**Kick-off memo: industrial camera quadcopter**

Our client sells drones to inspection and rescue crews under its own brand, and has them built under contract. It wants a quadcopter with a stabilised camera for work around bridges, masts and roofs. Plan for 20,000 a year. A contractor must be able to build it from our drawings alone, and crews must be able to replace broken parts with ordinary hand tools.

**Flight**
- 0.7 hours on one charge with the camera fitted.
- Payload 2.7 kg in all, of which the camera mount must bear 0.93 kg.
- No more than 8.5 kg with batteries and camera.
- No more than 1.4 m wide across the turning propellers.
- Survives a 4 g landing at full payload.

**Handling**
- Packs without tools into a space of 1,000 × 600 mm in plan.
- Camera and batteries come off by hand.
- Batteries charge on the client's 52.8 V station. After a battery fault in the air, the aircraft must still be able to land under power at full payload.

**Camera**
- Holds four modules that the client has already chosen (length × width × height): zoom 50 × 41 × 41 mm, thermal 30 × 25 × 25, wide-angle 16 × 12 × 12, laser rangefinder 30 × 16 × 16.
- Pans 290° each way and tilts from 30° up to 110° down, at 90°/s.
- Keeps the horizon level while the aircraft banks by up to 45°.

**Sensing**
- Sees obstacles on all six sides.
- Knows its position and heading beside steel structures, where a compass fails.

**Environment**
- Outdoor use from −20 to 50 °C, in rain and dust: IP45.

The choice of processes and suppliers is open. Please come back with a layout, the load cases behind it, and a verdict on each target above.

**Design reasoning**

**1. What hover, a hard landing and a dead battery ask**

I expect 8.2 kg with batteries and camera, an estimate until the first build is weighed. The 0.83 kg camera leaves 1.87 kg of payload, so I check strength at 10.1 kg.
- Hover: 10.1 × 9.81 / 4 = 24.8 N per rotor.
- Landing: 10.1 × 9.81 × 4 = 396 N, or 198 N per leg.

**2. Four 533 mm propellers, hung under the arms**

- Ideal hover power at 8.2 kg is T^1.5/√(2ρA) = 488 W with 0.89 m² of disc. I budget 925 W in all.
- 457 mm propellers would be handier, but ideal power rises to 569 W and flight time falls in nearly the same ratio.
- The front rotors stand 720 mm apart, so the width is 720 + 533 = 1,253 mm. Front and rear discs clear each other by 581 − 533 = 48 mm.
- Propellers above the arms would blow onto arms and pods. Below, their wash misses both, and the pod tops can carry antennas.
- Direct-drive outrunners give 0.7 N m continuously and 1.4 at peak. If 875 W reaches the motors at 85% efficiency, each shaft takes 875 × 0.85 / 4 / 337 rad/s = 0.55 N m at 3,220 rpm. In proportion to lift, that is 0.68 N m at 10.1 kg, which is close to the rating.

**3. Arms that fold past each other**

- Fixed arms lose: even without propellers they span about 650 × 790 mm.
- Each arm folds by 115°. The front hinge pins are rolled 10° and the rear ones 22°, so the front arms swing back and down and the rear ones forward and up. With the blades turned outward, the geometry packs into about 750 × 500 mm.
- A snap latch needs clearance, which the rotor, 290 mm out, would magnify. A nylon sleeve with an M28 × 1.5 thread instead draws the stop faces together in seven turns.
- At peak lift the hinge sees 24.8 × 1.4/0.68 × 0.29 = 14.8 N m. On the 22 × 20 mm carbon tube (331 mm³) that is 45 MPa. If the sleeve alone held it on a 13 mm lever, its thread would pull 1.1 kN.
- Supply, signal and antenna leads pass through the hollow hinge beside the offset pin.

**4. One casting ties arms and legs together**

- A frame of bolted carbon plates would need brackets for four oblique arm seats, and many seams to seal. I take an A380 die casting with 1.5 mm walls and a 1.8 mm deck, and machine the seats.
- Magnesium would be about a third lighter, but it corrodes readily beside carbon and stainless steel in rain. I accept the mass.
- Two hoops inside carry the legs' moment across. At the knee the lever to the skid is 149 mm: 198 × 0.149 / 2 = 14.8 N m per hoop. A section 15 mm deep and 2.9 mm thick at its thin edge gives 108 mm³, so 137 MPa against a yield of about 160.
- The legs splay by 25°. They plug into sockets and are held by hand-turned collars.

**5. Two batteries behind one lever**

- Twelve cells in series make 52.8 V when full. One large pack would fail the dead-battery case, so there are two of 325 Wh on one bus, each with its own fuse and protection switch.
- Two of 274 Wh would fit a bay 80 mm high, but at 7.7 kg the aircraft would draw about 840 W, and 548 Wh would last only 0.65 h. The castings already have 1.5 mm walls and can't be counted on to lose enough. So the bay is 94 mm high and takes 0.45 kg more cells, at 226 Wh/kg.
- At 10.1 kg I expect 925 × (10.1/8.2)^1.5 = 1,260 W. A nearly empty pack at 42 V then gives 30 A; its peak rating is 35 A.
- The packs also absorb the rotors' braking current, which diodes between pack and bus would block. But without diodes a failed pack drains the sound one, so in the aircraft its switch is set to open on lasting inflow, before the sound pack's own protection trips.
- They slide in on rails with 15° lead-ins. One ramped lever pushes both against their contact gaskets.

**6. A camera balanced on three equal motors**

- Roll and tilt cross at the camera's centre of mass, so their motors work mainly against inertia and friction, not weight. Taking 0.93 kg at a 60 mm radius gives 0.0033 kg m². The lasting 0.07 N m then reaches 90°/s in about 0.08 s.
- The overhung camera loads the front roll bearing most: 0.6 kg × 9.81 × 96/9 = 63 N per g, or about 250 N at 4 g, and more if the dampers overshoot. I count on a static rating of 386 N, which an overshoot of about 1.5 times would use up; the dampers' real figure is still to be worked out.
- Pan stops at ±323°. A slip ring would add friction and wear for an axis that needs no endless turning. A coiled flat flex crosses it instead: 3.75 turns at the middle, with room for 2.4 to 5.0, while the stops ask for 2.85 to 4.65.
- The leads through roll and tilt simply twist. That is simpler, but it needs a life test.
- Four silicone dampers carry the mount, and two steel cords back them up. A button and a 45° turn of the bayonet ring release the camera.

**7. Keeping rain out while air goes through**

- The battery bay is open to cooling air. Frame, nose and head are closed by foam seals whose squeeze is set by hard stops.
- A fan draws air through filtered louvres in the nose. A baffle sends it through the vision computer's heat sink and out of filtered slots.
- Each speed controller sits in its gasketed pod, on a 3 mm thermal pad over the cast floor. Grommets have a bore for every lead.

**8. Seeing and heading beside steel**

- Six stereo pairs with infrared sensors face forward, back, left, right, up and down.
- Two satellite antennas stand on the rear pods, 669 mm apart, and give heading without a compass.

**9. Processes for 20,000 a year**

- Die casting, A380: frame, bulkhead, hinge roots, motor mounts, gimbal links and camera case. It needs draft, even walls and stock only on machined faces.
- Injection moulding: PC-ABS shells, flame-retardant PC battery cases, glass-filled nylon blades, sleeves and head tray.
- Turning: motor shafts, arm fittings and gimbal motor parts, where bearings and joints need true diameters.
- Rubber moulding for grommets, dampers and skid cushions; die-cut foam for gaskets.
- Bought: carbon tubes, motor stators and magnets, bearings, cells, connectors, optics, sensors and screws.

**10. Order of assembly**

1. Fit bulkhead, power board, keel, inertial block and flight controller to the frame.
2. Add the head tray with computer and level sensors, then side shells, hinge roots and legs.
3. Pin and bond the arms, draw the harnesses outward, and fit grommets, pods and propellers.
4. Close the belly, hang the gimbal mount, then close nose and top.
5. Wind the pan flex, set it to mid-travel, and build the gimbal link by link with its leads.
6. Hang the gimbal, then fit batteries and lever.

For service, blades, pods and shells come off with hexagon keys, the belly also with a 5 mm spanner for its payload studs, and legs by hand. The nose's screws lie at the front end of the battery bay and need a key about 200 mm long. A bonded arm tube is replaced together with its fitting and hinge root.

**11. Check against the brief**

- 0.7 h: to be tested. 650 Wh / 925 W = 0.70 h at 8.2 kg; that empties both packs and leaves no reserve for landing or cold, so it has to be flown. If it falls short, the packs need cells with more energy per kilogram.
- Payload of 2.7 kg, with 0.93 kg on the mount: to be tested. Hover at the full load of 10.1 kg takes 0.68 of the 0.7 N m. Wind and climb come on top, so the heat in the windings at 50 °C must be calculated first.
- 8.5 kg: to be weighed. I expect 8.2 kg.
- 1.4 m width: met, 1,253 mm.
- 4 g landing: to be tested. The hoops have a calculated margin of about 1.2 if both skids touch down together; the share that one leg takes in a tilted landing needs a sum of its own.
- Packing: met by geometry at about 750 × 500 mm; sleeves and collars turn by hand.
- Camera and batteries off by hand: met.
- Charging at 52.8 V: the voltage is met, with 12 cells of 4.4 V. Whether the station's plug and charge control suit our packs isn't shown; we need its data from the client.
- Landing on one battery: missed so far. The calculated 30 A must last until touchdown, and 35 A is only a peak rating. The packs must be bought for a lasting current of 30 A plus what gusts add, still to be worked out; such cells may store less per kilogram, which would put the 0.7 h out of reach. The landing must then be tested, the switching-off of a failing pack included.
- Four camera modules: met, in a case 87 × 72 mm across.
- Pan, tilt and roll: met, with stops at ±323°, +35/−125° and −90/+60°. Looking sideways in a 45° bank, the picture stays level but may point no higher than 10° below the horizon on the low side. The client must say whether that will do; to see the horizon there, the upper tilt stop would have to move from 35° to beyond 45°.
- 90°/s: to be tested.
- Obstacles on six sides: covered, if a payload under the belly leaves the downward sensors free; detection to be tested.
- Position and heading beside steel: to be tested. Steel also blocks and reflects satellite signals; how long cameras and gyros can bridge such gaps has to be established before release.
- −20 to 50 °C: to be tested. IP45: missed so far, as water jets can reach the electronics. The weak spots are the rotor and gimbal bearings, which open into the pods and the camera. Water in a pod can stop a rotor, and metal shields would let it in, so the bearings have rubber seals; their drag on the gimbal has to be measured. The nose louvres and the head's exhaust slots are others: their foam filters don't stop a water jet, and circuit boards stand behind them. The boards need splash walls or a coating, neither of which is in the model yet; a jet test must follow.
- 20,000 a year, built from drawings: the processes suit the volume; the drawings are to be tested in a pilot build.
- Repair with hand tools: met for screwed parts, with a long key for the nose; bonded arms and legs, pods with their soldered motors, and welded batteries are changed as units.

The model that follows doesn't yet contain packs rated for that lasting current, nor the boards' splash protection. Both hold up its release: a sound pack that gives out when left alone could bring the aircraft down, and so could a wet power board.

design.py (build123d, millimetres) builds the pieces and their assembly, and ends with product, the parts list, where each made piece names the folder of its shop programs. Part 1 of 5:

FILE: design.py
"""Industrial quadcopter with folding arms, inverted rotors, two batteries and a three-axis gimbal camera. +x is the nose."""

import functools
import math

from build123d import *


def tan(degrees):
    return math.tan(math.radians(degrees))


def polar(radius, degrees):
    return radius * math.cos(math.radians(degrees)), radius * math.sin(math.radians(degrees))


def both_sides(half):
    """Points on the left, and their mirror images on the right."""
    return [*half, *[(p[0], -p[1], *p[2:]) for p in reversed(half) if p[1]]]


# ---------------------------------------------------------------- sizes: all pieces
WALL = 1.8  # moulded shells
DRAFT = 1.5  # mouldings, and the outside of castings
CORE_DRAFT = 3  # the inside of castings
CORNER_R, RIB_ROOT_R = WALL / 2, 0.6  # inside corners of mouldings: between walls, and at the roots of ribs and bosses
PITCH = {2: 0.4, 2.5: 0.45, 3: 0.5, 4: 0.7, 5: 0.8}  # ISO 261 coarse threads
CLEAR = {2: 2.4, 2.2: 2.6, 2.5: 2.9, 3: 3.4}
PILOT, BOSS_D = 1.75, 4.8  # for the 2.2 thread-forming screw
BOARD_T = 1.6
BEARING_FIT, JOURNAL_PLAY = 0.014, 0.005  # a seat is this much under its ring (N7), which takes 9 of its 13 to 20 um of play at -20 C; a journal slides (h5)
GASKET_T, GASKET_GAP = 1, 0.7  # closed-cell foam, and what the collars round the screws leave of it
SEAL_T, SEAL_GAP = 1.5, 1  # the same for the fuselage's long seams
LOCK_THREAD, LOCK_PITCH = 28, 1.5  # M28 x 1.5 on hinge roots and leg sockets
NUT_RELIEF = 2.5  # the groove behind an inside thread

# ---------------------------------------------------------------- sizes: fuselage
FRAME_Z, FRAME_H, BAY_H, TRAY_T, HEAD_H = 246, 47, 94, 2, 33
DECK_Z = FRAME_Z + FRAME_H
TRAY_Z = DECK_Z + BAY_H
HEAD_Z = TRAY_Z + TRAY_T
FRAME_FRONT, FRAME_REAR, FRAME_HALF, FRAME_WALL, SEAT_WALL, DECK_T = 118, -128, 60, 1.5, 4.2, 1.8
BELLY_SCREWS, BELLY_SEAT, SCREW_COLLAR_D = both_sides([(113.5, 0), (-123.5, 22)]), -3, 6
PAYLOAD_STUDS, STUD_L = both_sides([(38, 55.5), (-64, 55.5)]), 10  # M3 mounts for further payloads
BRACKET_SCREWS = both_sides([(113.5, 21), (60, 55.5)])
PILLAR_D, SEAT_STOCK, FRAME_RIBS, FRAME_GATE_X = 6.2, 0.4, (10, 17, 24), (FRAME_FRONT + FRAME_REAR) / 2
HOOP_T, HOOP_DEPTH, HOOP_KNEE_R = 3.4, 15, 10
BELLY_H, BELLY_STEREO_X, BELLY_LIGHTS, GIMBAL_LEAD, GROMMET_HOLE = 6, -62, [(-14, 22), (-14, -22), (-98, 0)], (78, 0), 14
PORT_LEADS = {"supply": (1.4, 3.6), "video": (-2.4, 1.2)}  # y in the grommets, diameter
BULKHEAD_X, PLATE_T, WEB_T = 51, 6, 1.6  # bulkhead and keel
BULKHEAD_SCREWS, KEEL_SCREWS = [(BULKHEAD_X, 36), (BULKHEAD_X, -36)], [(-112, 0), (-42, 0), (30, 0)]
SIDE_SCREWS_LOW, SIDE_SCREWS_HIGH = [(38, -7), (-64, -7)], [(BULKHEAD_X, 24), (BULKHEAD_X, 70)]  # x, height over the deck
NOSE_SCREWS, NOSE_SCREW_SINK = [(y, z) for y in (51, -51) for z in (10, 84)], 1.2
POWER_BOARD, POWER_BOARD_X, POWER_BOARD_Z = (90, 64), 56, 47
POWER_SCREWS = [(y, POWER_BOARD_Z + z) for y in (40, -40) for z in (27, -27)]
HARNESS_SLOT, HEAD_SLOT, DUCT_X, DUCT_D = (16, 50, 6, (92, 0)), (12, 44, 5, (92, 0)), 68, 22
COAMING_H, COAMING_T, NOSE_NOTCH, NOTCH_TAPER, DRAINS = 4, 2, (103.4, 27.6, 9), 8, both_sides([(84, 30), (-108, 26)])
BAFFLE_X, SLOT_FLAP_T = -8, 3
CONTROLLER, CONTROLLER_X, CONTROLLER_DROP = (64, 52), -62, 5
CONTROLLER_SCREWS = [(CONTROLLER_X + x, y) for x in (28, -28) for y in (22, -22)]
IMU, IMU_SCREWS = (22, 26, 10), [(0, 17), (7, -17), (-7, -17)]
# x, half width below and above, floor and roof over the deck
NOSE_ROWS = [(BULKHEAD_X + PLATE_T / 2 + SEAL_GAP, 59.7, 59.7, 0.2, 93.8), (82, 58.5, 59.1, 0.7, 93.3), (120, 35, 47, 1.6, 92.4)]
PILOT_CAMERA_Z, PILOT_BEZEL_D, PILOT_LENS_D, PILOT_EARS, PILOT_SEAT = 23, 30, 15, 18, 110
LOUVRES, LOUVRE, LOUVRE_PITCH, LOUVRE_Z, FILTER = 5, (60, 2.4), 5, 60, (68, 28, 3)
EXHAUST_X, EXHAUST_L, EXHAUST_FILTER = -49, 36, (42, 17, 3)
SIDE_PANEL, SIDE_DEPTH = [(68, -13, 5), (68, 92.5, 4), (6, 92.5, 8), (-36, 24, 14), (-76, 20, 8), (-76, -13, 5)], 4
RAIL_Z, RAIL_H, RAIL_OUT, LEDGE_T = 9, 3, 1.8, 1.5  # over the deck
HEAD_FRONT, HEAD_REAR, HEAD_HALF, HEAD_WAIST, HEAD_EAVE, HEAD_LEAN = 123, -138, 64, 60, 24, 2
HEAD_PLAN = [(HEAD_FRONT, 48, 10), (109, HEAD_HALF, 10), (72, HEAD_HALF, 14), (58, HEAD_WAIST, 8), (-74, HEAD_WAIST, 8), (-88, HEAD_HALF, 14), (-124, HEAD_HALF, 10), (HEAD_REAR, 48, 10)]
CROWN, CROWN_H = [(55, 22, 8), (36, 40, 8), (-82, 40, 8), (-101, 22, 8)], 3
HEAD_SCREWS, HEAD_BOSS_H = both_sides([(66, 31), (-111, 31)]), 11
SENSOR_Z, SHORT_BASE, LONG_BASE, SIDE_STEREO_X, TOP_STEREO_X = 12.5, 68, 196, -8, 92
BAR_H, BAR_T, BARREL_L, BAR_FEET, BAR_EARS = 7, 6, 9, 24, 17.5  # stereo pairs
WINDOW_D, WINDOW_T, RANGE_WINDOW = 12, 1, (26, 11)
REBATE_R = 0.5  # in the corner of a window's rebate; the glass is bevelled to clear it
TOP_LIGHTS, PORTS, PORT, BUTTON, BUTTON_D = [(38, 0), (14, 0)], [(-50, 20), (-50, -20)], (15, 8), (-82, 0), 12
TETHER_X, TETHER_D, STRAP_T, TOP_WASHER_T = 22, 2.6, 0.8, 0.3
COMPUTER, COMPUTER_X, MODULE_BOSS_H, SINK, SINK_FINS, CHIP = (76, 62), 0, 5, (36, 52, 15), 9, (19, 19, 1.5)
SINK_BASE, CHIP_GAP, CHIP_PAD_T = 4.2, 0.5, 0.6  # the sink squeezes the pad
COMPUTER_SCREWS, SINK_SCREWS = [(COMPUTER_X + x, y) for x in (34, -34) for y in (27, -27)], [(0, 22.5), (0, -22.5)]
MODULE, MODULES, MODULE_SCREWS = (48, 28, 5.5), [(-74, 20), (-74, -20)], [(21, 0), (-21, 0)]  # radio and satellite receiver
FAN, FAN_SCREWS = (25, 8), [(10, 10), (-10, -10)]
PACK_L, PACK_W, PACK_H, PACK_SEAM, PACK_WALL = 175, 54, 92, 17, 1.6
PACK_AT = (46.3, 30.3, DECK_Z + 1)
PACK_PROFILE = [(0, 0, 5), (0, PACK_H, 5), (-179, PACK_H, 5), (-185, 84, 6), (-185, 30, 3), (-PACK_L, 30, 2), (-PACK_L, 0, 5)]
FINGER_LIP, LEAD_IN = (2.4, 12, 0.9, (-183.5, 28)), 15  # the lip closes a pocket 8 deep under the bulge; rails and lever have ramps of this angle
CELLS, CELLS_X, PACK_BOARD, PACK_BOARD_X = (152, 49, 85), -18, (50, 87), -11
CONTACTS, CONTACTS_Z, BLADE_SLOT, BLADES = (26, 14), 46, (2, 6), [(-9, 1.6), (-3, 0.8), (0, 0.8), (3, 0.8), (9, 1.6)]
CONTACT_PLAY, CONTACT_GASKET_T = 0.5, 2.5  # the gasket seals both windows, and holds the battery back against the lever
INDICATOR, INDICATOR_Z, INDICATOR_X = (14, 30), 50, -184.2
LEVER_Z, LEVER_R, LEVER_L, LEVER_T, LEVER_STOP_R, LEVER_PAD_T, LEVER_RAMP = 279, 14, 32, 3.6, 9.3, 9.8, 1.4
SHOULDER_D, SHOULDER_L, NYLON_T = 6, 10, 1.6
LEVER_GAP = FRAME_REAR + PACK_L - PACK_AT[0]  # holds the wave spring, which presses the lever the same way as the batteries do
LEVER_HUB_H = SHOULDER_L - NYLON_T - LEVER_GAP

# ---------------------------------------------------------------- sizes: arms
# the left arms: rotor axis, height of the tube, heading, seat to rotor, roll of the hinge pin, way of the fold seen from above
ARMS = {"front": dict(rotor=(278, 360), z=264, heading=60, reach=360, roll=-10, way=1),
        "rear": dict(rotor=(-302, 322), z=274, heading=125, reach=337, roll=22, way=-1)}
FOLD = 115
TUBE_D, TUBE_BORE = 22, 20
ROOT_SPIGOT_D, ROOT_SPIGOT_L, ROOT_FLANGE_T, ROOT_BARREL_D, ROOT_BORE, ROOT_WAIST = 28, 2.5, 4, 31, 24.5, 15
ROOT_FLANGE = [(21.5, -12, 4), (21.5, 12, 4), (0, 17.5, 16), (-21.5, 12, 4), (-21.5, -12, 4), (0, -17.5, 16)]
ROOT_SCREWS = [(u, v) for u in (17.5, -17.5) for v in (8.5, -8.5)]
PIN_AT, PIN_OFFSET, PIN_D, PIN_L = 70, 6, 5, 20  # the pin stands off the arm's axis, on the folding side
KNUCKLE_D, KNUCKLE_R, FORK_GAP, FORK_DEPTH = 26, 7, 9, 12
SPOT_FACE_D, SPOT_FACE_AT = 8, 9.4  # on each cheek of the fork, so that the drill starts and leaves square
THREAD_FROM, THREAD_TO, RELIEF_W, RELIEF_D = 46, 56.5, 3, 25.8
TONGUE_W, TONGUE_R, TONGUE_FILLET = 8.9, 5.3, 2.2
FITTING_END, FITTING_FLOOR, FITTING_BORE, GLUE_SPIGOT_D, GLUE_SPIGOT_L = 19, 12, 17.5, 19.8, 35
HARNESS_HOLE, HARNESS_OFFSET, LEAD_GRIP = 9, -4.2, 0.1  # a grommet's bore is this much under its lead
HARNESS = {"plus": (-1.4, 1.8, 2.6), "minus": (-1.4, -1.8, 2.6), "signal": (2.2, 0, 2), "link": (1.7, 2.7, 1.2), "satellite": (1.7, -2.7, 1.2)}  # x, y, diameter
FRICTION_BUSH = (PIN_D - 0.04, 6.04, 8)
SLEEVE_FROM, SLEEVE_TO, SLEEVE_D, SLEEVE_NOSE_D, SLEEVE_RIBS = -24, 32, 33.4, 25.6, 12
SLEEVE_BORE, SLEEVE_THREAD_END = 26.2, -11
POD_R, POD_BOTTOM, POD_RIM, POD_FLOOR, POD_BORE_R = 31, -16, 15, 2, 29.1
SOCKET_D, SOCKET_FROM, SOCKET_TO, SOCKET_PASSAGE = 27, 31, 66, 17
CLAMP_AT, CLAMP_W, CLAMP_SEAT, CLAMP_SLIT, SLIT_SAW_D, SLIT_SAW_Z = (-58, -17), 12, 4.5, 1.2, 50, -30
TUBE_PIN_X, TUBE_PIN_SEAT = -44, 15.5
POD_SCREWS = [(0, 26), (0, -26)]
ESC_SCREWS, ESC_Z, ESC_R, ESC_FLAT = [(20, 13), (-20, -13)], -11.5, 27.4, 22
PHASE_HOLES, PHASE_HOLE_D, GAP_PAD_T = [(24, y) for y in (-5, 0, 5)], 3.5, 3
BULK_CAPACITORS = [(-8.2, 18.3), (-10.6, -13.3)]
LENS_D, LENS_HOLE, LENS_SEAT = 14, 10, 32
LID_H, LID_SEAT = 7, 2
FIN_X, FIN_TOP, FIN_FOOT, FIN_TIP = 18, 86, (17, 17), (11.5, 10)
STRIP = (42, 7, 0.8)  # link antenna
RTK_X, RTK_D, RTK_FOOT_D, RTK_SEAM, RTK_TOP = 15, 45, 24, 40, 69
RTK_SCREWS = [(0, 6.5), (0, -6.5)]

# ---------------------------------------------------------------- sizes: rotors, down from the tube's axis
MOTOR_D, MOTOR_SPIGOT_D, MOTOR_PCD, MOTOR_PAD_D, MOTOR_PAD_T, MOTOR_TUBE_D = 67, 22, 32, 39, 5.5, 22
ROTOR_TURNS = (114, 8, 90, 116)  # of the blades: front left, front right, rear left, rear right
STATOR_D, STATOR_H, STATOR_TOP, SLOTS, POLES = 60, 9, -26, 24, 28
RING_TOP, RING_H, RING_BORE, AIR_GAP = -24, 14, 64.4, 0.35
BEARING_688 = (8, 16, 5, 10.6)  # bore, outside, width, over the inner ring
UPPER_BEARING, LOWER_BEARING = -25, -38
BELL_FACE, BELL_HUB, BELL_HUB_D, BELL_VENTS = -45, -49, 27, 6
SHAFT_D, SHAFT_SEAT_D, SHAFT_PRESS, SHAFT_HEAD_D, SHAFT_END = 8, 8.2, 0.03, 10, -53
PRELOAD_H = 1  # the room for the wave spring that preloads a pair of bearings
SHAFT_TOP = UPPER_BEARING + BEARING_688[2] + PRELOAD_H
HUB_WEB, HUB_T, HUB_BOSS_D, HUB_RIB_W, PIVOT_R, PIVOT_D, PIVOT_L = 3, 7.6, 16, 14, 20, 10, 8.6
HUB_PILOT, PIVOT_SCREW_HOLE, PIVOT_THREAD_L = (SHAFT_HEAD_D + 0.03, 4.4), 4.2, 7.7
PROP_CLAMP, PROP_CLAMP_T = both_sides([(29, 9, 8.5), (14, 9, 10), (0, 6, 14), (-14, 9, 10), (-29, 9, 8.5)]), 1.5
HUB_SCREWS = [(0, 10), (0, -10)]
PROP_D, PROP_PITCH, BLADE_ROOT_D, BLADE_ROOT_T, BLADE_WASHER_T = 533, 254, 20, 5.8, 2
# radius, chord, thickness, share of the full pitch angle, sweep
BLADE_ROWS = [(30, 17, 4.8, 0, 0), (40, 18.5, 4.7, 0.05, 0), (55, 28, 4.5, 0.4, 1), (75, 43, 4.4, 0.8, 4), (100, 50, 4.2, 0.97, 6), (130, 48, 3.8, 1, 6),
              (160, 43, 3.3, 1, 5), (190, 37, 2.8, 1, 4), (220, 30, 2.3, 1, 4), (245, 23, 1.8, 1, 5), (259, 16, 1.5, 1, 8), (PROP_D / 2, 8, 1.2, 1, 11)]

# ---------------------------------------------------------------- sizes: legs, along the strut from the skid's axis
SKID_Y, SKID_Z, SPLAY = 190, 11.5, 25
SKID_D, SKID_L, STRUT_D, STRUT_FROM, CUSHION_L = 16, 314, 20, 10, 26
TEE_L, TEE_H, TEE_WALL, TEE_SCREW_Z = 48, 42, 2.2, 28
LEG_MOUTH, LEG_SOCKET_D, LEG_THREAD_L = 232, 29, 10
LEG_FLANGE, LEG_FLANGE_T, LEG_FLANGE_Z = (49, 24), 3.5, 260
LEG_SCREWS, LEG_TAP_L = [(x, z) for x in (19.5, -19.5) for z in (7, -7)], 5.3
PLUG_D, PLUG_L, PLUG_COLLAR_D, PLUG_COLLAR_T, PLUG_NOTCH, LEG_PIN_D, LEG_PIN_L = 22.4, 25, 26, 3, 4.5, 3, 28
COLLAR_D, COLLAR_NOSE, WING_SPAN = 33.4, 15, 49

# ---------------------------------------------------------------- sizes: gimbal
PAN_X, BRACKET_Z, BRACKET_T, BAR_W, EYE_D, EYE_HOLE, EYE_T = 135, 228, 5.5, 5, 19, 9, 2
DAMPERS = [(x, y) for x in (53, -53) for y in (57, -57)]
DAMPER_H, DAMPER_D, DAMPER_LIP_D, DAMPER_BORE = 20, 19, 12.5, 5.5
PLATE_Z = BRACKET_Z - DAMPER_H - EYE_T
PORT_D, PORT_DROP, PORT_RISE, PORT_BORE = 43, 9, 17, 37
RIB_D, RIB_T, RIBS = 42, 3, {0: 12, 120: 9, 240: 9}  # angle and width of the plug's ribs: the wide one lets it in one way only
RING_D, RING_DROP, RING_TURN = 50, 12.5, 45
RING_PINS, RING_PIN_Z, RING_GROOVE_D, SMALL_PIN_D, SMALL_PIN_L = (60, 180, 300), -4.5, 40, 2, 5
LATCH_R, LATCH_TRAVEL, LATCH_DEPTH, LATCH_PIN_L = 23.8, 2.3, 3.2, 10
RELEASE_Z, RELEASE_D, RELEASE_STEM_D, RELEASE_SEAT, RELEASE_BOSS, RELEASE_END = 5.7, 7.8, 4, 26, 35, 38
RELEASE_SPRING = dict(wire=0.5, outer=5.7, active_coils=4, free_length=10, fitted_length=6.5)  # 3.4 N, pressed 5.6 N
GIMBAL_PLUG_H, GIMBAL_RIB_Z, CONTACT_T, CONTACT_SINK, CONTACT_KEY_W = 26, 6, 2.5, 1.5, 3
CONTACT_PLAN = both_sides([(12, 14, 8), (-14, 14, 13.5)])  # D-shaped
PAN_Z = PLATE_Z - PORT_DROP - 1 - GIMBAL_RIB_Z
DRIVE_D, DRIVE_H, DRIVE_FLANGE, DRIVE_PILOT, DRIVE_PILOT_H, DRIVE_TUBE_D, DRIVE_TUBE_H = 36, 16, 3, 15, 1.2, 16, 12
BASE_PILOT = DRIVE_TUBE_D  # a motor base's pilot is the end of its bearing tube
DRIVE_SCREWS, LEAD_HOLE = [polar(13, a) for a in (60, 120, 240, 300)], [(13, 0)]
WIRE_HOLE, WIRE_HOLE_SPAN = 4.8, (-3, 3)  # lets a lead's plug through
DRIVE_STATOR, DRIVE_STATOR_Z, DRIVE_RING_D = (28, 6), 5, 33.6
BEARING_MR148, DRIVE_BEARINGS, DRIVE_BORE = (8, 14, 4, 9.4), (-1, 8), 5.5
DRIVE_SHAFT_END, ENCODER_MAGNET = -1.7, (6, 10, 1)  # the magnet is bonded on the shaft's collar
DRIVE_SEAT, DRIVE_CUP_HOLE = (BEARING_MR148[1] - BEARING_FIT, BEARING_MR148[2]), 7.96
CUP_H, CUP_FLOOR, CUP_WALL, CAP_T, BEAM_W, BEAM_WALL = 8.5, 2, 1.4, 1.3, 15, 1.3
ROLL_X, ROLL_DROP, TILT_X, YOKE_HALF = -83, 85, 81, 60  # each from the motor before it; roll and tilt cross at the camera's centre of mass
PAN_BEAM = [(-15, -0.5), (ROLL_X - 10, -0.5, 34), (ROLL_X - 8, 15 - ROLL_DROP), (ROLL_X - 0.5, 15 - ROLL_DROP), (ROLL_X + 3, -12, 22), (-15, -8)]
YOKE_BEAM = [(TILT_X - 15, YOKE_HALF + 0.5), (TILT_X - 15, YOKE_HALF + 8), (3.2, YOKE_HALF + 8, 36)]
CAMERA, CAMERA_R, CAMERA_FRONT, CAMERA_SEAM, CAMERA_BACK, CAMERA_WALL = (87, 72), 12, 33, -33, -45, 1.5
CAMERA_SIDE = YOKE_HALF - DRIVE_H
# (y, z), lens diameter, body (long, wide, high)
OPTICS = {"zoom": ((-17, 0), 38, (50, 41, 41)), "thermal": ((22, -12), 21, (30, 25, 25)), "wide": ((11.5, 20), 10, (16, 12, 12)), "laser": ((28, 19), 14, (30, 16, 16))}
OPTICS_SEAT = 26.5
OPTICS_EARS = {"zoom": [(-17, 26), (-17, -26)], "thermal": [(22, 4.5), (22, -28.5)], "wide": [(11.5, 28.7), (11.5, 11.3)], "laser": [(28, 29.6), (28, 8.4)]}
OPTICS_SCREWS = [at for ears in OPTICS_EARS.values() for at in ears]
BACK_SCREWS = [(y, z) for y in (37, -37) for z in (29.5, -29.5)]
GIMBAL_BOARD, GIMBAL_BOARD_X, GIMBAL_BOARD_SCREWS = (68, 50), -38.3, [(y, z) for y in (30, -30) for z in (21, -21)]
IMAGE_PROCESSOR_AT, IMAGE_PAD = (-16.5, -13), (20, 20, 6)  # the board squeezes the pad, which leads its heat into the finned back
IDLER_D, IDLER_HOLE, IDLER_H = 43, 32, 13
IDLER_SCREWS = [polar(18.75, a) for a in (0, 125, 235)]  # uneven, so that the hub's groove can only stand right
GIMBAL_AXES = {"gimbal pan": (-323, 323), "gimbal roll": (-90, 60), "gimbal tilt": (-125, 35)}  # from stop to stop; pan is homed on its stop, and then counts its turns
PAN_PIN_Z, PAN_PIN_R, PAN_TOOTH_W = 2.2, 19.9, 3.2
FLEX_W, FLEX_T, FLEX_BEND_R = 13, 0.15, 1  # the flat flex cable that crosses the pan axis as a clock spring
FLEX_START, FLEX_TURNS = 195, 3.75  # the bearing at which its coil starts on the hub, and the coil's turns at pan 0
FLEX_EXIT_Y, FLEX_EXIT_R = 8.8, 3.5  # its bend outside the drum
FLEX_Z, FLEX_HUB_R, FLEX_ROOM_R, FLEX_WALL, FLEX_PLAY, FLEX_DRAFT = 6.5, 5.5, 12.5, 1, 0.5, 0.6  # the coil's room in the plug
FLEX_HEM_Z, FLEX_ROOF_Z = FLEX_Z + FLEX_PLAY, FLEX_Z + FLEX_W + FLEX_PLAY + FLEX_WALL
SPOOL_SEAT_Z, SPOOL_STEM_D, SPOOL_STEM_L, SPOOL_NECK_D, SPOOL_BORE = 2.7, DRIVE_BORE - 0.05, 13, 6.4, 3.8
DRUM_RIBS, DRUM_RIB_R, DRUM_RIB_T, DRUM_WINDOW_W = (72, 228, 335), 15.6, 1.2, 8
FLEX_END_T, FLEX_TAB_L, FLEX_TAB_AT = 0.8, 8.5, (1, -1)
FLEX_HEAD, FLEX_PEGS, FLEX_PEG_D = (18, 21, 5), [(-5, 6), (-5, -6)], 1.5
FLEX_SOCKETS, FLEX_SOCKET_H = {"pan": ((2, 0), (4.5, 6.6)), "pan encoder": ((2, 7.3), (3, 5.4))}, 1.6  # place, length and width
ROLL_FINGER_R, ROLL_FINGER_T, ROLL_FINGER_W = 20, 4, 6
TILT_PIN, TILT_PIN_D, TILT_PIN_L, TILT_GROOVE = [(10.5, 0)], 3, 10, 2.5


# ---------------------------------------------------------------- sketches and features
UP = (Align.CENTER, Align.CENTER, Align.MIN)
CUT = Mode.SUBTRACT


def bolt_circle(d, count, start=0):
    return [polar(d / 2, start + 360 * k / count) for k in range(count)]


def oblong(length, width, radius=0, at=(0, 0)):
    """The corners of a rounded rectangle."""
    return [(at[0] + u * length / 2, at[1] + v * width / 2, radius) for u, v in ((1, -1), (1, 1), (-1, 1), (-1, -1))]


def shifted(places, x=0, y=0):
    return [(u + x, v + y) for u, v in places]


def sketch(corners, on=Plane.XY, inset=0):
    """A face within corners (x, y) or (x, y, radius). inset moves every edge inward."""
    points = [Vector(c[0], c[1]) for c in corners]
    hand = math.copysign(1, sum(a.cross(b).Z for a, b in zip(points, points[1:] + points[:1])))
    turns = []
    for k, corner in enumerate(corners):
        come, go = (points[k] - points[k - 1]).normalized(), (points[(k + 1) % len(points)] - points[k]).normalized()
        bend = math.atan2(come.cross(go).Z, come.dot(go))
        left = Vector(0, 0, 1).cross(come + go).normalized()
        tip = points[k] + left * (hand * inset / math.cos(bend / 2))
        if len(corner) > 2 and corner[2]:
            radius = max(corner[2] - inset * hand * math.copysign(1, bend), min(corner[2], 0.5))
            run = radius * abs(math.tan(bend / 2))
            turns.append([tip - come * run, tip + left * math.copysign(radius / math.cos(bend / 2) - radius, bend), tip + go * run])
        else:
            turns.append([tip])
    edges = []
    for turn, following in zip(turns, turns[1:] + turns[:1]):
        if len(turn) == 3:
            edges.append(Edge.make_three_point_arc(*turn))
        if (following[0] - turn[-1]).length > 1e-5:
            edges.append(Edge.make_line(turn[-1], following[0]))
    return on * Face(Wire(edges))


def prism(corners, start, end, on=Plane.XY, mode=Mode.ADD):
    """Extrudes an outline between two heights over a plane."""
    return extrude(sketch(corners, on.offset(start)), end - start, dir=on.z_dir, mode=mode)


def layers(corners, levels, on=Plane.XY, mode=Mode.ADD):
    """Lofts an outline through levels (height, inset): walls with draft, steps and bevels."""
    return loft([sketch(corners, on.offset(height), inset) for height, inset in levels], ruled=True, mode=mode)


def drafted(corners, start, end, draft=DRAFT, on=Plane.XY, mode=Mode.ADD):
    """An outline that narrows from start to end."""
    return layers(corners, [(start, 0), (end, abs(end - start) * tan(draft))], on, mode)


def turned(profile, on=Plane.XY, mode=Mode.ADD):
    """Revolves a half section of (radius, height) about the plane's normal."""
    section = Plane(on.origin, x_dir=on.x_dir, z_dir=-on.y_dir)
    return revolve(sketch(profile, section), Axis(on.origin, on.z_dir), mode=mode)


def pegs(places, d, start, end, draft=0, on=Plane.XY, mode=Mode.ADD):
    """Round bosses, d across at start, narrowing toward end."""
    tip = d / 2 - abs(end - start) * tan(draft)
    with Locations(*[Plane(on.from_local_coords((x, y, start)), x_dir=on.x_dir, z_dir=on.z_dir * (end - start)) for x, y in places]):
        if draft:
            Cone(d / 2, tip, abs(end - start), rotation=(0, 0, 37), align=UP, mode=mode)
        else:
            Cylinder(d / 2, abs(end - start), rotation=(0, 0, 37), align=UP, mode=mode)


def holes(places, d, start, end, draft=0, on=Plane.XY):
    pegs(places, d, start, end, draft, on, CUT)


def tapped(places, d, start, end, on=Plane.XY):
    """Blind threads from start to end, with the tap drill's hole three pitches deeper."""
    holes(places, d, start, end, on=on)
    holes(places, d - PITCH[d], start, end + math.copysign(3 * PITCH[d], end - start), on=on)


def nut_bore(d, mouth, end):
    """The half section of an inside thread, with its lead-in and its relief."""
    r, inward = d / 2, math.copysign(1, end - mouth)
    return [(0, mouth), (r + 0.4, mouth), (r, mouth + 0.4 * inward), (r, end - NUT_RELIEF * inward), (r + 0.15, end - NUT_RELIEF * inward), (r + 0.15, end), (0, end)]


def rim(part, height, on=Plane.XY):
    """The edges that lie at one height over a plane."""
    return [e for e in part.edges() if all(abs(on.to_local_coords(e @ t).Z - height) < 1e-3 for t in (0, 0.3, 0.7))]


def blend(part, radius):
    """Rounds the corners in which the last feature meets the part."""
    fillet(part.edges(Select.NEW), radius)


CENTRE = [(0, 0)]
FORE = Plane.YZ  # sketches in (y, z), heights along x
SIDE = Plane.XZ  # sketches in (x, z), heights along -y


# ---------------------------------------------------------------- fuselage: x and y as in the aircraft, z = 0 on each piece's seat
def arm_seat(arm, side):
    """The face of the frame that a hinge root is bolted to: z runs out along the arm, x to the folding side."""
    size = ARMS[arm]
    out, across = (Vector(*polar(1, side * (size["heading"] + turn)), 0) for turn in (0, 90 * size["way"]))
    level, rise = polar(1, size["roll"])
    return Plane(Vector(size["rotor"][0], side * size["rotor"][1], size["z"]) - out * size["reach"], x_dir=across * level + Vector(0, 0, rise), z_dir=out)


def frame_seats():
    return [Plane(s.origin - Vector(0, 0, FRAME_Z), x_dir=s.x_dir, z_dir=s.z_dir) for s in (arm_seat(arm, side) for arm in ARMS for side in (1, -1))]


def frame_plan(wall=0, seat_wall=0, radius=0):
    """The frame's eight corners, behind walls of these thicknesses."""
    half = []
    for arm, end in (("front", FRAME_FRONT - wall), ("rear", FRAME_REAR + wall)):
        seat, flank = arm_seat(arm, 1), FRAME_HALF - wall
        reach, (nx, ny, _) = seat.origin.dot(seat.z_dir) - seat_wall, seat.z_dir
        half += [(end, (reach - nx * end) / ny, radius), ((reach - ny * flank) / nx, flank, radius)][::ARMS[arm]["way"]]
    return both_sides(half)


def against_wall(at, size, radius):
    """An outline round a screw that runs on into the frame's nearest wall."""
    x, y = at
    u, v = (0, math.copysign(4, y)) if abs(y) > FRAME_HALF - 10 else (math.copysign(4, x), 0)
    return oblong(size + 2 * abs(u), size + 2 * abs(v), radius, (x + u, y + v))


def notch_half(x):
    return NOSE_NOTCH[1] + (NOSE_NOTCH[0] - x) * tan(NOTCH_TAPER)


NOTCH_PLAN = both_sides([NOSE_NOTCH, (BULKHEAD_X - PLATE_T, notch_half(BULKHEAD_X - PLATE_T))])


def horseshoe(outside, inside, lean=0):
    """A wall between two insets from the edge of the nose's notches."""
    with BuildPart(mode=Mode.PRIVATE) as wall:
        layers(NOTCH_PLAN, [(0, outside), (COAMING_H, outside + lean)])
        layers(NOTCH_PLAN, [(0, inside), (COAMING_H, inside - 2 * lean)], mode=CUT)
        split(bisect_by=FORE.offset(NOSE_ROWS[0][0]))
    return wall.part


def coaming():
    """Stands on the deck and hangs from the tray; the nose wedges onto the foam strip round it."""
    return horseshoe(SEAL_GAP, SEAL_GAP + COAMING_T, COAMING_H * tan(DRAFT))


def make_nose_seal():
    return horseshoe(SEAL_GAP - SEAL_T, SEAL_GAP)


@functools.cache
def frame_casting():
    roof, lean = FRAME_H - DECK_T, 1
    stations = sorted({x for x, _ in LEG_SCREWS})
    with BuildPart() as hoops:  # they carry the legs' moment across the frame
        for x in stations:
            drafted(oblong(HOOP_T, 2 * FRAME_HALF, 0, (x, 0)), roof, 0, lean)
        arch = [(FRAME_HALF - 3, -1), (FRAME_HALF - HOOP_DEPTH - 4, roof - HOOP_DEPTH, HOOP_KNEE_R)]
        prism(arch + [(-y, *rest) for y, *rest in arch[::-1]], FRAME_REAR, FRAME_FRONT, FORE, CUT)
    with BuildPart() as room:
        drafted(frame_plan(FRAME_WALL, SEAT_WALL, 3), 0, roof, lean)
        fillet(rim(room, roof), 1.5)
        for at in BELLY_SCREWS + PAYLOAD_STUDS + BRACKET_SCREWS:
            drafted(against_wall(at, PILLAR_D, PILLAR_D / 2 - 0.2), 0, roof, -0.8, mode=CUT)
        for at in both_sides([(x, FRAME_HALF) for x in stations]):
            drafted(oblong(7.6, 14.4, 1.5, at), roof, 0, 0.8, mode=CUT)
        add(hoops.part, mode=CUT)
        drafted(oblong(2 * LEVER_PAD_T, 10.6, 1.5, (FRAME_REAR, 0)), roof, LEVER_Z - FRAME_Z - 14, lean, mode=CUT)
        holes(CONTROLLER_SCREWS + IMU_SCREWS, 5.6, roof, roof - CONTROLLER_DROP, CORE_DRAFT)
    with BuildPart() as frame:
        prism(frame_plan(0, -SEAT_STOCK, 7), 0, FRAME_H)
        for z in FRAME_RIBS:
            drafted(oblong(56, 2.4, 1.1, (0, z + 6)), FRAME_FRONT, FRAME_FRONT + 1.4, 15, FORE)
            for x, side in ((x, side) for x in (49, -55) for side in (1, -1)):
                drafted(oblong(2 * abs(x) - 58, 2.4, 1.1, (x, z)), side * FRAME_HALF, side * (FRAME_HALF + 1.4), 15, SIDE)
        add(room.part, mode=CUT)
        prism(oblong(48, 3.4, 0.5, (FRAME_GATE_X, FRAME_HALF - 0.3)), FRAME_H, FRAME_H + 1.7)  # the land for the gate, behind the left side shell
        add(coaming().moved(Pos(0, 0, FRAME_H)))
        drafted(oblong(*HARNESS_SLOT), roof, FRAME_H, CORE_DRAFT, mode=CUT)
    return frame.part


def frame_side_holes():
    """(x, z) of the M3 holes for the leg sockets and of the M2.5 holes for the side shells."""
    return [(x, LEG_FLANGE_Z - FRAME_Z + z) for x, z in LEG_SCREWS], [(x, FRAME_H + z) for x, z in SIDE_SCREWS_LOW]


def frame_lever_holes():
    """(y, z) of the lever's pivot, its stop pin and its detent."""
    z = LEVER_Z - FRAME_Z
    return [(0, z)], [(0, z - LEVER_STOP_R)], [(0, z + LEVER_STOP_R - 1)]


def make_core_frame():
    roof, (legs, shells), (pivot, stop, detent) = FRAME_H - DECK_T, frame_side_holes(), frame_lever_holes()
    with BuildPart() as frame:
        add(frame_casting())
        for seat in frame_seats():
            holes(CENTRE, 3 * FRAME_H, 0, 2, on=seat)
            holes(CENTRE, ROOT_SPIGOT_D, 0, -6, on=seat)
            tapped(ROOT_SCREWS, 3, 0, -7, seat)
        for side in (1, -1):
            tapped(legs, 3, side * FRAME_HALF, side * (FRAME_HALF - LEG_TAP_L), SIDE)
            holes(shells, 2.5, side * FRAME_HALF, side * (FRAME_HALF - 9), on=SIDE)
        for places, d in ((pivot, 5), (stop, 2.98), (detent, 4)):
            holes(places, d, FRAME_REAR, FRAME_REAR + LEVER_PAD_T, on=FORE)
        tapped(BELLY_SCREWS + PAYLOAD_STUDS + BRACKET_SCREWS, 3, 0, 7)
        tapped(CONTROLLER_SCREWS + IMU_SCREWS, 2, roof - CONTROLLER_DROP, roof - 1)
        holes(BULKHEAD_SCREWS + KEEL_SCREWS, CLEAR[2.5], roof, FRAME_H)
    return frame.part


def sensor_windows(on, wall, base=SHORT_BASE, range_at=0):
    """Rebates for two camera windows and, between them, for the infrared sensor's; z = 0 at the outer face of the glass."""
    eyes = [(base / 2, 0), (-base / 2, 0)]
    length, width = RANGE_WINDOW
    with BuildPart(mode=Mode.PRIVATE) as rebates:
        pegs(eyes, WINDOW_D + 0.2, 0.5, -WINDOW_T, on=on)
        prism(oblong(length + 0.2, width + 0.2, 4.1), range_at + 0.5, range_at - WINDOW_T, on)
        fillet([edge for face in {0, range_at} for edge in rim(rebates, face - WINDOW_T, on)], REBATE_R)
    add(rebates.part, mode=CUT)
    holes(eyes, WINDOW_D - 2.6, -WINDOW_T, -wall, on=on)
    prism(oblong(length - 2.6, width - 2.6, 2.7), range_at - WINDOW_T, range_at - wall, on, CUT)


def sensor_bezels(on, base=SHORT_BASE, range_at=0):
    """The raised rims round those windows."""
    pegs([(base / 2, 0), (-base / 2, 0)], WINDOW_D + 3, 0, -2, -35, on)
    drafted(oblong(RANGE_WINDOW[0] + 3, RANGE_WINDOW[1] + 3, 5.5), range_at, range_at - 2, -35, on)


def looking(origin, way):
    """The plane of a sensor's windows: z looks out, x runs along the stereo base."""
    return Plane(origin, x_dir=Vector(0, 0, 1).cross(Vector(way)) if not way[2] else (0, 1, 0), z_dir=way)


BELLY_VIEW = looking((BELLY_STEREO_X, 0, -BELLY_H - 1), (0, 0, -1))
TOP_VIEW = looking((TOP_STEREO_X, 0, HEAD_H + 1), (0, 0, 1))
END_VIEWS = [looking((HEAD_FRONT + 0.6, 0, SENSOR_Z), (1, 0, 0)), looking((HEAD_REAR - 0.6, 0, SENSOR_Z), (-1, 0, 0))]
SIDE_VIEWS = [looking((SIDE_STEREO_X, side * (HEAD_HALF + 0.6), SENSOR_Z), (0, side, 0)) for side in (1, -1)]
LENS_SETBACK = 3.6  # from a window's outer face to the lens behind it
WAIST_STEP = HEAD_HALF - HEAD_WAIST


def stereo_posts(part, on):
    """Two bosses that carry a stereo pair behind a roof or floor."""
    ears, seat = [(BAR_EARS, 0), (-BAR_EARS, 0)], -LENS_SETBACK - BARREL_L
    pegs(ears, BOSS_D, seat, -2.5, -1, on)
    blend(part, RIB_ROOT_R)
    holes(ears, PILOT, seat, seat + 8, on=on)


def bracket_bays(wall):
    """Cuts the bays in the belly's rim in which the gimbal bracket's posts stand."""
    for at in BRACKET_SCREWS:
        drafted(against_wall(at, 10.4 + 2 * wall, 4.5 + wall), 0, -BELLY_H, -CORE_DRAFT, mode=CUT)


def make_belly_cover():
    screws = BELLY_SCREWS + PAYLOAD_STUDS
    with BuildPart() as room:
        layers(frame_plan(radius=5), [(-SEAL_GAP, WALL), (-2.6, WALL + 0.1), (WALL - BELLY_H, WALL + 0.9)])
        for at in screws:
            drafted(against_wall(at, 9.2, 4.5), 0, -BELLY_H, -DRAFT, mode=CUT)
        bracket_bays(1.5)
    with BuildPart() as cover:
        layers(frame_plan(radius=5), [(-SEAL_GAP, 0), (BELLY_SEAT - 0.2, 0.08), (-BELLY_H, 2)])
        add(room.part, mode=CUT)
        bracket_bays(0)
        pegs(screws, SCREW_COLLAR_D, -SEAL_GAP, 0, DRAFT)
        for x in (20, -36):
            drafted(oblong(1.5, 2 * FRAME_HALF - 26, 0.7, (x, 0)), WALL - BELLY_H - 0.2, -0.5, 1)
        sensor_bezels(BELLY_VIEW)
        stereo_posts(cover, BELLY_VIEW)
        sensor_windows(BELLY_VIEW, WALL + 1)
        holes(screws, 6.2, BELLY_SEAT, -BELLY_H, -DRAFT)
        holes(screws, CLEAR[3] + 0.2, 0, BELLY_SEAT)
        holes(BELLY_LIGHTS, LENS_HOLE, -BELLY_H, WALL - BELLY_H)
        holes([GIMBAL_LEAD], GROMMET_HOLE, -BELLY_H, WALL - BELLY_H)
        holes(DRAINS, 1, -BELLY_H, WALL - BELLY_H)
    return cover.part


@functools.cache
def bulkhead_casting():
    """x = 0 in the middle of its thickness. It stands between the battery bay and the nose."""
    back, front = -PLATE_T / 2, PLATE_T / 2
    lugs = [(y, z) for _, y in BULKHEAD_SCREWS for z in (4.6, BAY_H - 4.6)], [(side * (FRAME_HALF - 4.6), z) for _, z in SIDE_SCREWS_HIGH for side in (1, -1)]
    with BuildPart() as wall:
        prism(oblong(2 * FRAME_HALF, BAY_H, 4, (0, BAY_H / 2)), back, front, FORE)
        drafted(oblong(2 * FRAME_HALF - 4, BAY_H - 4, 5.5, (0, BAY_H / 2)), front, back + WEB_T, 5, FORE, CUT)
        for places, size in zip(lugs, ((6.6, 8.8), (8.8, 6.6))):
            for at in places:
                drafted(oblong(*size, 1, at), back + 1, front, 4, FORE)
        pegs(POWER_SCREWS, 5.8, back + 1, POWER_BOARD_X - BULKHEAD_X, CORE_DRAFT, FORE)
        pegs(NOSE_SCREWS, 7.6, back + 1, back + WEB_T + NOSE_SCREW_SINK, 5, FORE)
        holes(NOSE_SCREWS, 5, back, back + NOSE_SCREW_SINK, 5, FORE)
        for side in (1, -1):
            drafted(oblong(CONTACTS[0] + 1, CONTACTS[1] + 1, 2, (side * PACK_AT[1], CONTACTS_Z + 1)), back, back + WEB_T, -5, FORE, CUT)
    return wall.part


def make_bulkhead():
    edge = [(0, y) for _, y in BULKHEAD_SCREWS]
    with BuildPart() as wall:
        add(bulkhead_casting())
        tapped(edge, 2.5, 0, 5)
        tapped(edge, 2.5, BAY_H, BAY_H - 5)
        for side in (1, -1):
            tapped([(0, z) for _, z in SIDE_SCREWS_HIGH], 2.5, side * FRAME_HALF, side * (FRAME_HALF - 5), SIDE)
        tapped(POWER_SCREWS, 2, POWER_BOARD_X - BULKHEAD_X, POWER_BOARD_X - BULKHEAD_X - 4.2, FORE)
        holes(NOSE_SCREWS, CLEAR[2.2], -PLATE_T, 0, on=FORE)
    return wall.part


@functools.cache
def keel_casting():
    """The truss between the batteries, with a groove for each one's rail."""
    rear, front, sill = FRAME_REAR + 1, BULKHEAD_X - PLATE_T / 2 - 0.3, RAIL_Z + RAIL_H + 0.4
    posts, throat = [rear, *[x for x, _ in KEEL_SCREWS], front], rear + 1 / tan(LEAD_IN)
    mouth = 2 * rear - throat
    groove = [(mouth, RAIL_Z - 2), (throat, RAIL_Z), (front + 1, RAIL_Z), (front + 1, sill), (throat, sill), (mouth, sill + 2)]
    with BuildPart() as keel:
        prism([(rear, 0), (front, 0), (front, BAY_H), (rear, BAY_H)], -PLATE_T / 2, PLATE_T / 2, SIDE)
        for side in (1, -1):
            face, web = side * PLATE_T / 2, side * WEB_T / 2
            drafted(groove, side, face, -CORE_DRAFT, SIDE, CUT)
            for start, end in zip(posts, posts[1:]):
                for low, high in ((1.8, RAIL_Z - LEDGE_T), (sill + LEDGE_T, BAY_H - 1.8)):
                    drafted(oblong(end - start - 5.2, high - low, 2, ((start + end) / 2, (low + high) / 2)), face, web, 6, SIDE, CUT)
        for start, end in zip(posts[1:3], posts[2:4]):
            for x0, x1, z0, z1 in ((start + 7, end - 13, sill + 6, BAY_H - 12), (end - 7, start + 13, BAY_H - 6, sill + 12)):
                layers([(x0, z0, 3), (x1, z0, 3), (x0, z1, 3)], [(y, -abs(y) * tan(2 * CORE_DRAFT)) for y in (-WEB_T, 0, WEB_T)], SIDE, CUT)
    return keel.part


def make_keel():
    with BuildPart() as keel:
        add(keel_casting())
        tapped(KEEL_SCREWS, 2.5, 0, 5)
        tapped(KEEL_SCREWS, 2.5, BAY_H, BAY_H - 5)
    return keel.part


def nose_sections(wall):
    faces = []
    for k, (x, below, above, floor, roof) in enumerate(NOSE_ROWS):
        back = wall * (0, 0.2, 1)[k]  # keeps the wall even where the cheeks slope
        wider = 0.3 * wall * (k == 2)
        faces.append(sketch([(below + wider, floor, 7), (above + wider, roof, 5), (-above - wider, roof, 5), (-below - wider, floor, 7)], FORE.offset(x - back), wall))
    return faces

def make_nose_shell():
    tip, web, eye = NOSE_ROWS[-1][0], BULKHEAD_X - PLATE_T / 2 + WEB_T + NOSE_SCREW_SINK, [(0, PILOT_CAMERA_Z)]
    ears = [(side * PILOT_EARS, PILOT_CAMERA_Z) for side in (1, -1)]
    with BuildPart() as posts:
        pegs(NOSE_SCREWS, BOSS_D - 0.4, web, tip, -0.55, FORE)
        loft([nose_sections(WALL / 2)[0].moved(Pos(-PLATE_T, 0, 0)), *nose_sections(WALL / 2)[1:]], ruled=True, mode=Mode.INTERSECT)
    with BuildPart() as room:
        loft(nose_sections(WALL), ruled=True)
        pegs(eye, PILOT_BEZEL_D - 2, tip - WALL, tip + 4 - WALL, 35, FORE)
        fillet(rim(room, tip - WALL, FORE) + rim(room, tip + 4 - WALL, FORE), CORNER_R)
    with BuildPart() as nose:
        loft(nose_sections(0), ruled=True)
        fillet(rim(nose, tip, FORE), 2.5)
        pegs(eye, PILOT_BEZEL_D, tip, tip + 4, 35, FORE)
        fillet(nose.edges(Select.LAST).filter_by(GeomType.CIRCLE).sort_by(Axis.X)[0], CORNER_R)
        add(room.part, mode=CUT)
        holes(eye, PILOT_LENS_D + 0.3, tip, tip + 4, on=FORE)
        add(posts.part)
        holes(NOSE_SCREWS, PILOT, web, web + 8, on=FORE)
        pegs(ears, BOSS_D, PILOT_SEAT, tip - 1, -1, FORE)
        blend(nose, RIB_ROOT_R)
        holes(ears, PILOT, PILOT_SEAT, PILOT_SEAT + 7, on=FORE)
        with BuildSketch(FORE.offset(tip)):
            with Locations((0, LOUVRE_Z)), GridLocations(0, LOUVRE_PITCH, 1, LOUVRES):
                SlotOverall(*LOUVRE)
        extrude(amount=-WALL, mode=CUT)
        for z in (0, BAY_H - COAMING_H):  # open to the rear, so that it slides on over the plugged harness
            prism(NOTCH_PLAN, z, z + COAMING_H, mode=CUT)
    return nose.part


@functools.cache
def make_right_side_shell():
    """y = 0 on the frame's flank."""
    floor, screws = SIDE_DEPTH - WALL, SIDE_SCREWS_LOW + SIDE_SCREWS_HIGH
    with BuildPart() as shell:
        layers(SIDE_PANEL, [(0, 0), (1.4, 0.05), (SIDE_DEPTH, 2.4)], SIDE)
        layers(SIDE_PANEL, [(0, WALL), (0.7, WALL + 0.05), (floor, WALL + 1.4)], SIDE, CUT)
        fillet(rim(shell, floor, SIDE), CORNER_R)
        pegs(screws, 5.2, 0, floor + 0.2, -DRAFT, SIDE)
        blend(shell, RIB_ROOT_R)
        for z in (RAIL_Z - LEDGE_T / 2, RAIL_Z + RAIL_H + 0.4 + LEDGE_T / 2):
            drafted(oblong(112, LEDGE_T, 0.6, (-12, z)), -2.4, floor + 0.2, -0.55, SIDE)
            blend(shell, RIB_ROOT_R)
        prism([(-69, 0.1), (3 / tan(LEAD_IN) - 69, 3.1), (-69, 3.1)], 0, BAY_H, mode=CUT)
        holes(screws, CLEAR[2.5], 0, SIDE_DEPTH, on=SIDE)
        with BuildSketch(SIDE.offset(floor)):  # gills that cool the battery bay
            with Locations((19, 51)), GridLocations(7, 0, 5, 1):
                SlotOverall(34, 2.6, rotation=52)
        extrude(amount=WALL, mode=CUT)
    return shell.part


def make_left_side_shell():
    with BuildPart() as shell:
        mirror(make_right_side_shell(), Plane.XZ)
    return shell.part


def stereo_feet():
    """Where the four level stereo pairs are screwed to the tray."""
    spots = [view.from_local_coords((side * span, 0, -LENS_SETBACK - BARREL_L - step - BAR_T / 2))
             for views, span, step in ((END_VIEWS, BAR_FEET, 0), (SIDE_VIEWS, LONG_BASE / 2 - 10, WAIST_STEP)) for view in views for side in (1, -1)]
    return [(p.X, p.Y) for p in spots]


def module_screws():
    return [(x + u, y + v) for x, y in MODULES for u, v in MODULE_SCREWS]


def make_head_tray():
    """z = 0 on its upper face, where the top shell's rim lies."""
    plan, fan, foot = both_sides(HEAD_PLAN), [(DUCT_X + x, y) for x, y in FAN_SCREWS], SENSOR_Z - BAR_H / 2
    with BuildPart() as tray:
        layers(plan, [(0, 0), (-1, 0.05), (-TRAY_T, 1)])
        layers(plan, [(0, WALL + 0.25), (3.5, WALL + 0.45)])
        layers(plan, [(0, WALL + 1.65), (3.5, WALL + 1.55)], mode=CUT)
        add(coaming().moved(Pos(0, 0, -TRAY_T) * Rot(180, 0, 0)))
        drafted(oblong(1.4, 2 * HEAD_WAIST - 5.4, 0, (BAFFLE_X, 0)), 0, MODULE_BOSS_H - 0.4, 1)  # stops the air under the vision board
        for _, y in stereo_feet()[4::2]:
            drafted(oblong(LONG_BASE - 22, 1.4, 0, (SIDE_STEREO_X, y)), 0, 4, 1)
        turned([(DUCT_D / 2, 0), (DUCT_D / 2 + 1.5, 0), (DUCT_D / 2 + 1.35, MODULE_BOSS_H), (DUCT_D / 2 + 0.15, MODULE_BOSS_H)], Plane((DUCT_X, 0, 0)))
        for places, height in ((HEAD_SCREWS, HEAD_BOSS_H), (stereo_feet(), foot), (COMPUTER_SCREWS + module_screws() + fan, MODULE_BOSS_H)):
            pegs(places, BOSS_D, height, 0, -1)
            holes(places, PILOT, height, max(height - 8, -1))
        holes([(DUCT_X, 0)], DUCT_D, 0, -TRAY_T)
        prism(oblong(*HEAD_SLOT), 0, -TRAY_T, mode=CUT)
        holes(BULKHEAD_SCREWS + KEEL_SCREWS, CLEAR[2.5], 0, -TRAY_T)
    return tray.part


def baffle_gate():
    """(y, z) round what the baffle leaves open: the heat sink, the antenna leads and the side sensors."""
    sink, sensors = MODULE_BOSS_H + BOARD_T + 0.8, SENSOR_Z + 5.6
    half = [(HEAD_HALF, 0), (HEAD_HALF, sensors), (33, sensors), (32.8, sink + SINK_BASE), (19.8, sink + SINK_BASE), (19.4, sink + SINK[2])]
    return half + [(-y, z) for y, z in half[::-1]]


def make_top_shell():
    plan, lean, top = both_sides(HEAD_PLAN), HEAD_EAVE * tan(HEAD_LEAN), HEAD_H + CROWN_H
    with BuildPart() as baffle:  # parts the fan from the exhausts, so that the air passes the fins
        drafted(oblong(1.4, 2 * HEAD_WAIST, 0, (BAFFLE_X, 0)), top, MODULE_BOSS_H, 0.55)
        prism(baffle_gate(), HEAD_REAR, HEAD_FRONT, FORE, CUT)
    with BuildPart() as room:
        layers(plan, [(0, WALL), (HEAD_EAVE - 0.6, WALL + lean), (HEAD_H - WALL, 8)])
        layers(both_sides(CROWN), [(HEAD_H - WALL, 0.6), (top - WALL, 4.6)])
        fillet(rim(room, HEAD_EAVE - 0.6) + rim(room, HEAD_H - WALL) + rim(room, top - WALL), 3 - WALL)
        add(baffle.part, mode=CUT)
        fillet([edge for edge in room.edges(Select.NEW) if edge.bounding_box().size.X < 0.5], RIB_ROOT_R)
    with BuildPart() as bezels:
        for view in (*END_VIEWS, TOP_VIEW):
            sensor_bezels(view)
        for view in SIDE_VIEWS:
            sensor_bezels(view, LONG_BASE, -WAIST_STEP)
    with BuildPart() as shell:
        layers(plan, [(SEAL_GAP, SEAL_GAP * tan(HEAD_LEAN)), (HEAD_EAVE, lean), (HEAD_H, 7)])
        fillet(rim(shell, HEAD_H), 3)
        layers(both_sides(CROWN), [(HEAD_H, 0), (top, 4)])
        fillet([edge for edge in rim(shell, HEAD_H) if edge in shell.edges(Select.LAST)], 3)
        add(bezels.part)
        blend(shell, CORNER_R)
        add(room.part, mode=CUT)
        pegs(HEAD_SCREWS, 8.4, HEAD_BOSS_H, HEAD_H - 1, -DRAFT)
        blend(shell, CORNER_R)
        holes(HEAD_SCREWS, 5.4, HEAD_BOSS_H + WALL, HEAD_H, -DRAFT)
        holes(HEAD_SCREWS, CLEAR[2.2], HEAD_BOSS_H, HEAD_BOSS_H + WALL)
        stereo_posts(shell, TOP_VIEW)
        sensor_windows(TOP_VIEW, WALL + 1)
        for view in END_VIEWS:
            sensor_windows(view, 4)
        for view in SIDE_VIEWS:
            sensor_windows(view, 4, LONG_BASE, -WAIST_STEP)
        with BuildSketch(SIDE):  # the cooling air leaves through both flanks
            with Locations((EXHAUST_X, SENSOR_Z)), GridLocations(0, LOUVRE_PITCH, 1, 3):
                SlotOverall(EXHAUST_L, LOUVRE[1])
        extrude(amount=HEAD_HALF, both=True, mode=CUT)
        holes(TOP_LIGHTS, LENS_HOLE, top, top - WALL)
        holes([BUTTON], BUTTON_D + 0.2, top, top - WALL)
        holes(shifted(PORTS, TETHER_X), TETHER_D, top, top - WALL)
        for at in PORTS:
            prism(oblong(*PORT, 3, at), top, top - WALL, mode=CUT)
    return shell.part


def make_port_cover():
    """A flap with a tab to pull it by; its strap ends in a barb that stays in the shell."""
    stem = TETHER_D / 2 + 0.1
    with BuildPart() as cover:
        layers(oblong(PORT[0] + 8, PORT[1] + 6, 4), [(0, 0), (0.9, 0.05), (1.5, 0.7)])
        layers(oblong(*PORT, 3), [(0, -0.25), (0.7 - WALL, -0.25), (0.2 - WALL, 0.2)])
        layers(oblong(*PORT, 3), [(0, 1.5), (0.2 - WALL, 1.3)], mode=CUT)
        drafted(oblong(2, 8, 0.9, (-PORT[0] / 2 - 1.5, 0)), 1.5, 5.5, 3)
        drafted(oblong(16, 6, 2.9, (TETHER_X - 5, 0)), 0, STRAP_T, 3)
        turned([(0, 0), (stem, 0), (stem, -WALL), (stem + 0.4, -WALL), (stem - 0.5, -WALL - 2.5), (0, -WALL - 2.5)], Plane((TETHER_X, 0, 0)))
    return cover.part


def blank(outline, thickness, window=None, screws=(), d=0):
    """A flat piece that a die cuts from sheet."""
    with BuildPart() as piece:
        prism(outline, 0, thickness)
        if window:
            prism(window, 0, thickness, mode=CUT)
        if screws:
            holes(screws, d, 0, thickness)
    return piece.part


def make_air_filter():
    return blank(oblong(*FILTER[:2], 3), FILTER[2])


def make_exhaust_filter():
    return blank(oblong(*EXHAUST_FILTER[:2], 3), EXHAUST_FILTER[2])


CONNECTOR_GASKET = (oblong(CONTACTS[0] + 8, CONTACTS[1] + 8, 5.5), CONTACT_GASKET_T, oblong(CONTACTS[0] + 2, CONTACTS[1] + 2, 2.5))
NOSE_GASKET = (oblong(2 * FRAME_HALF, BAY_H, 4), SEAL_T, oblong(2 * FRAME_HALF - 9, BAY_H - 9, 4))
BELLY_GASKET = (frame_plan(radius=5), SEAL_T, frame_plan(12, 6, 4), BELLY_SCREWS + PAYLOAD_STUDS + BRACKET_SCREWS, SCREW_COLLAR_D)
SLOT_FLAP = (oblong(HEAD_SLOT[0] + 8, HEAD_SLOT[1] + 8, 9), SLOT_FLAP_T, oblong(1.6, HEAD_SLOT[1] - 2, 0.7))


def make_connector_gasket():
    return blank(*CONNECTOR_GASKET)


def make_nose_gasket():
    return blank(*NOSE_GASKET)


def make_belly_gasket():
    return blank(*BELLY_GASKET)


def make_slot_flap():
    """Shuts the tray's cable slot, so that the fan's air can't fall back into the nose; the plugs are pushed through its slit."""
    return blank(*SLOT_FLAP)


def make_top_seal():
    with BuildPart() as seal:
        prism(both_sides(HEAD_PLAN), 0, SEAL_T)
        layers(both_sides(HEAD_PLAN), [(0, 2), (SEAL_T, 2)], mode=CUT)
    return seal.part


def make_lead_grommet():
    """Grips the gimbal's two leads where they leave the belly and where they enter the port. It is laid round them once their plugs are through, pushed in and bonded."""
    r = GROMMET_HOLE / 2 + 0.3
    with BuildPart() as grommet:
        turned([(0, -WALL), (r - 0.5, -WALL), (r, 0.5 - WALL), (r, 0), (r + 1.7, 0), (r + 1.5, 1.5), (0, 1.5)])
        for y, d in PORT_LEADS.values():  # a knife cut leads to each bore
            holes([(0, y)], d - LEAD_GRIP, -WALL, 1.5)
    return grommet.part


def heat_sink_profile():
    _, width, height = SINK
    pitch, base = (width - 16) / (SINK_FINS - 1), SINK_BASE
    fins = [(pitch * (k - (SINK_FINS - 1) / 2) + y, z) for k in range(SINK_FINS) for y, z in ((-0.7, base), (-0.5, height), (0.5, height), (0.7, base))]
    foot = [(width / 2, base), (width / 2, 0), (width / 2 - 7, 0), (width / 2 - 7, CHIP[2] + CHIP_GAP)]
    return [*foot, *[(-y, z) for y, z in foot[::-1]], *fins]


def make_heat_sink():
    with BuildPart() as sink:
        prism(heat_sink_profile(), -SINK[0] / 2, SINK[0] / 2, FORE)
        holes(SINK_SCREWS, 2, 0, SINK_BASE)
    return sink.part


# ---------------------------------------------------------------- batteries: the origin lies in the middle of the front face's lower edge
def rail_outline(short):
    """A battery's rail, with its nose drawn back by so much."""
    low, nose, bevel = RAIL_Z - 1, -6 - short, 1.1
    return [(6 - PACK_L, low, 1.4), (nose - bevel / tan(LEAD_IN), low), (nose, low + bevel), (nose, low + RAIL_H - bevel), (nose - bevel / tan(LEAD_IN), low + RAIL_H), (6 - PACK_L, low + RAIL_H, 1.4)]


def pack_shell(side):
    """One shell of a battery, from the seam to its flank, with the finger lip, the rail and sunk bands."""
    flank = side * PACK_W / 2
    lean = (abs(flank - PACK_SEAM) - 2) * tan(0.75)
    layers(PACK_PROFILE, [(PACK_SEAM, 0), (flank - 2 * side, lean), (flank, lean + 2)], SIDE)
    drafted(oblong(*FINGER_LIP), PACK_SEAM, flank - 3 * side, 0.75, SIDE)
    layers(PACK_PROFILE, [(PACK_SEAM, PACK_WALL), (flank - 2.6 * side, lean + PACK_WALL), (flank - PACK_WALL * side, lean + PACK_WALL + 1)], SIDE, CUT)
    loft([sketch(rail_outline(out / tan(LEAD_IN)), SIDE.offset(flank + side * out)) for out in (0, RAIL_OUT)], ruled=True)
    for z in (34, 46, 58):
        drafted(oblong(PACK_L - 24, 5, 2.4, (-PACK_L / 2 - 6, z)), flank, flank - 0.4 * side, 30, SIDE, CUT)
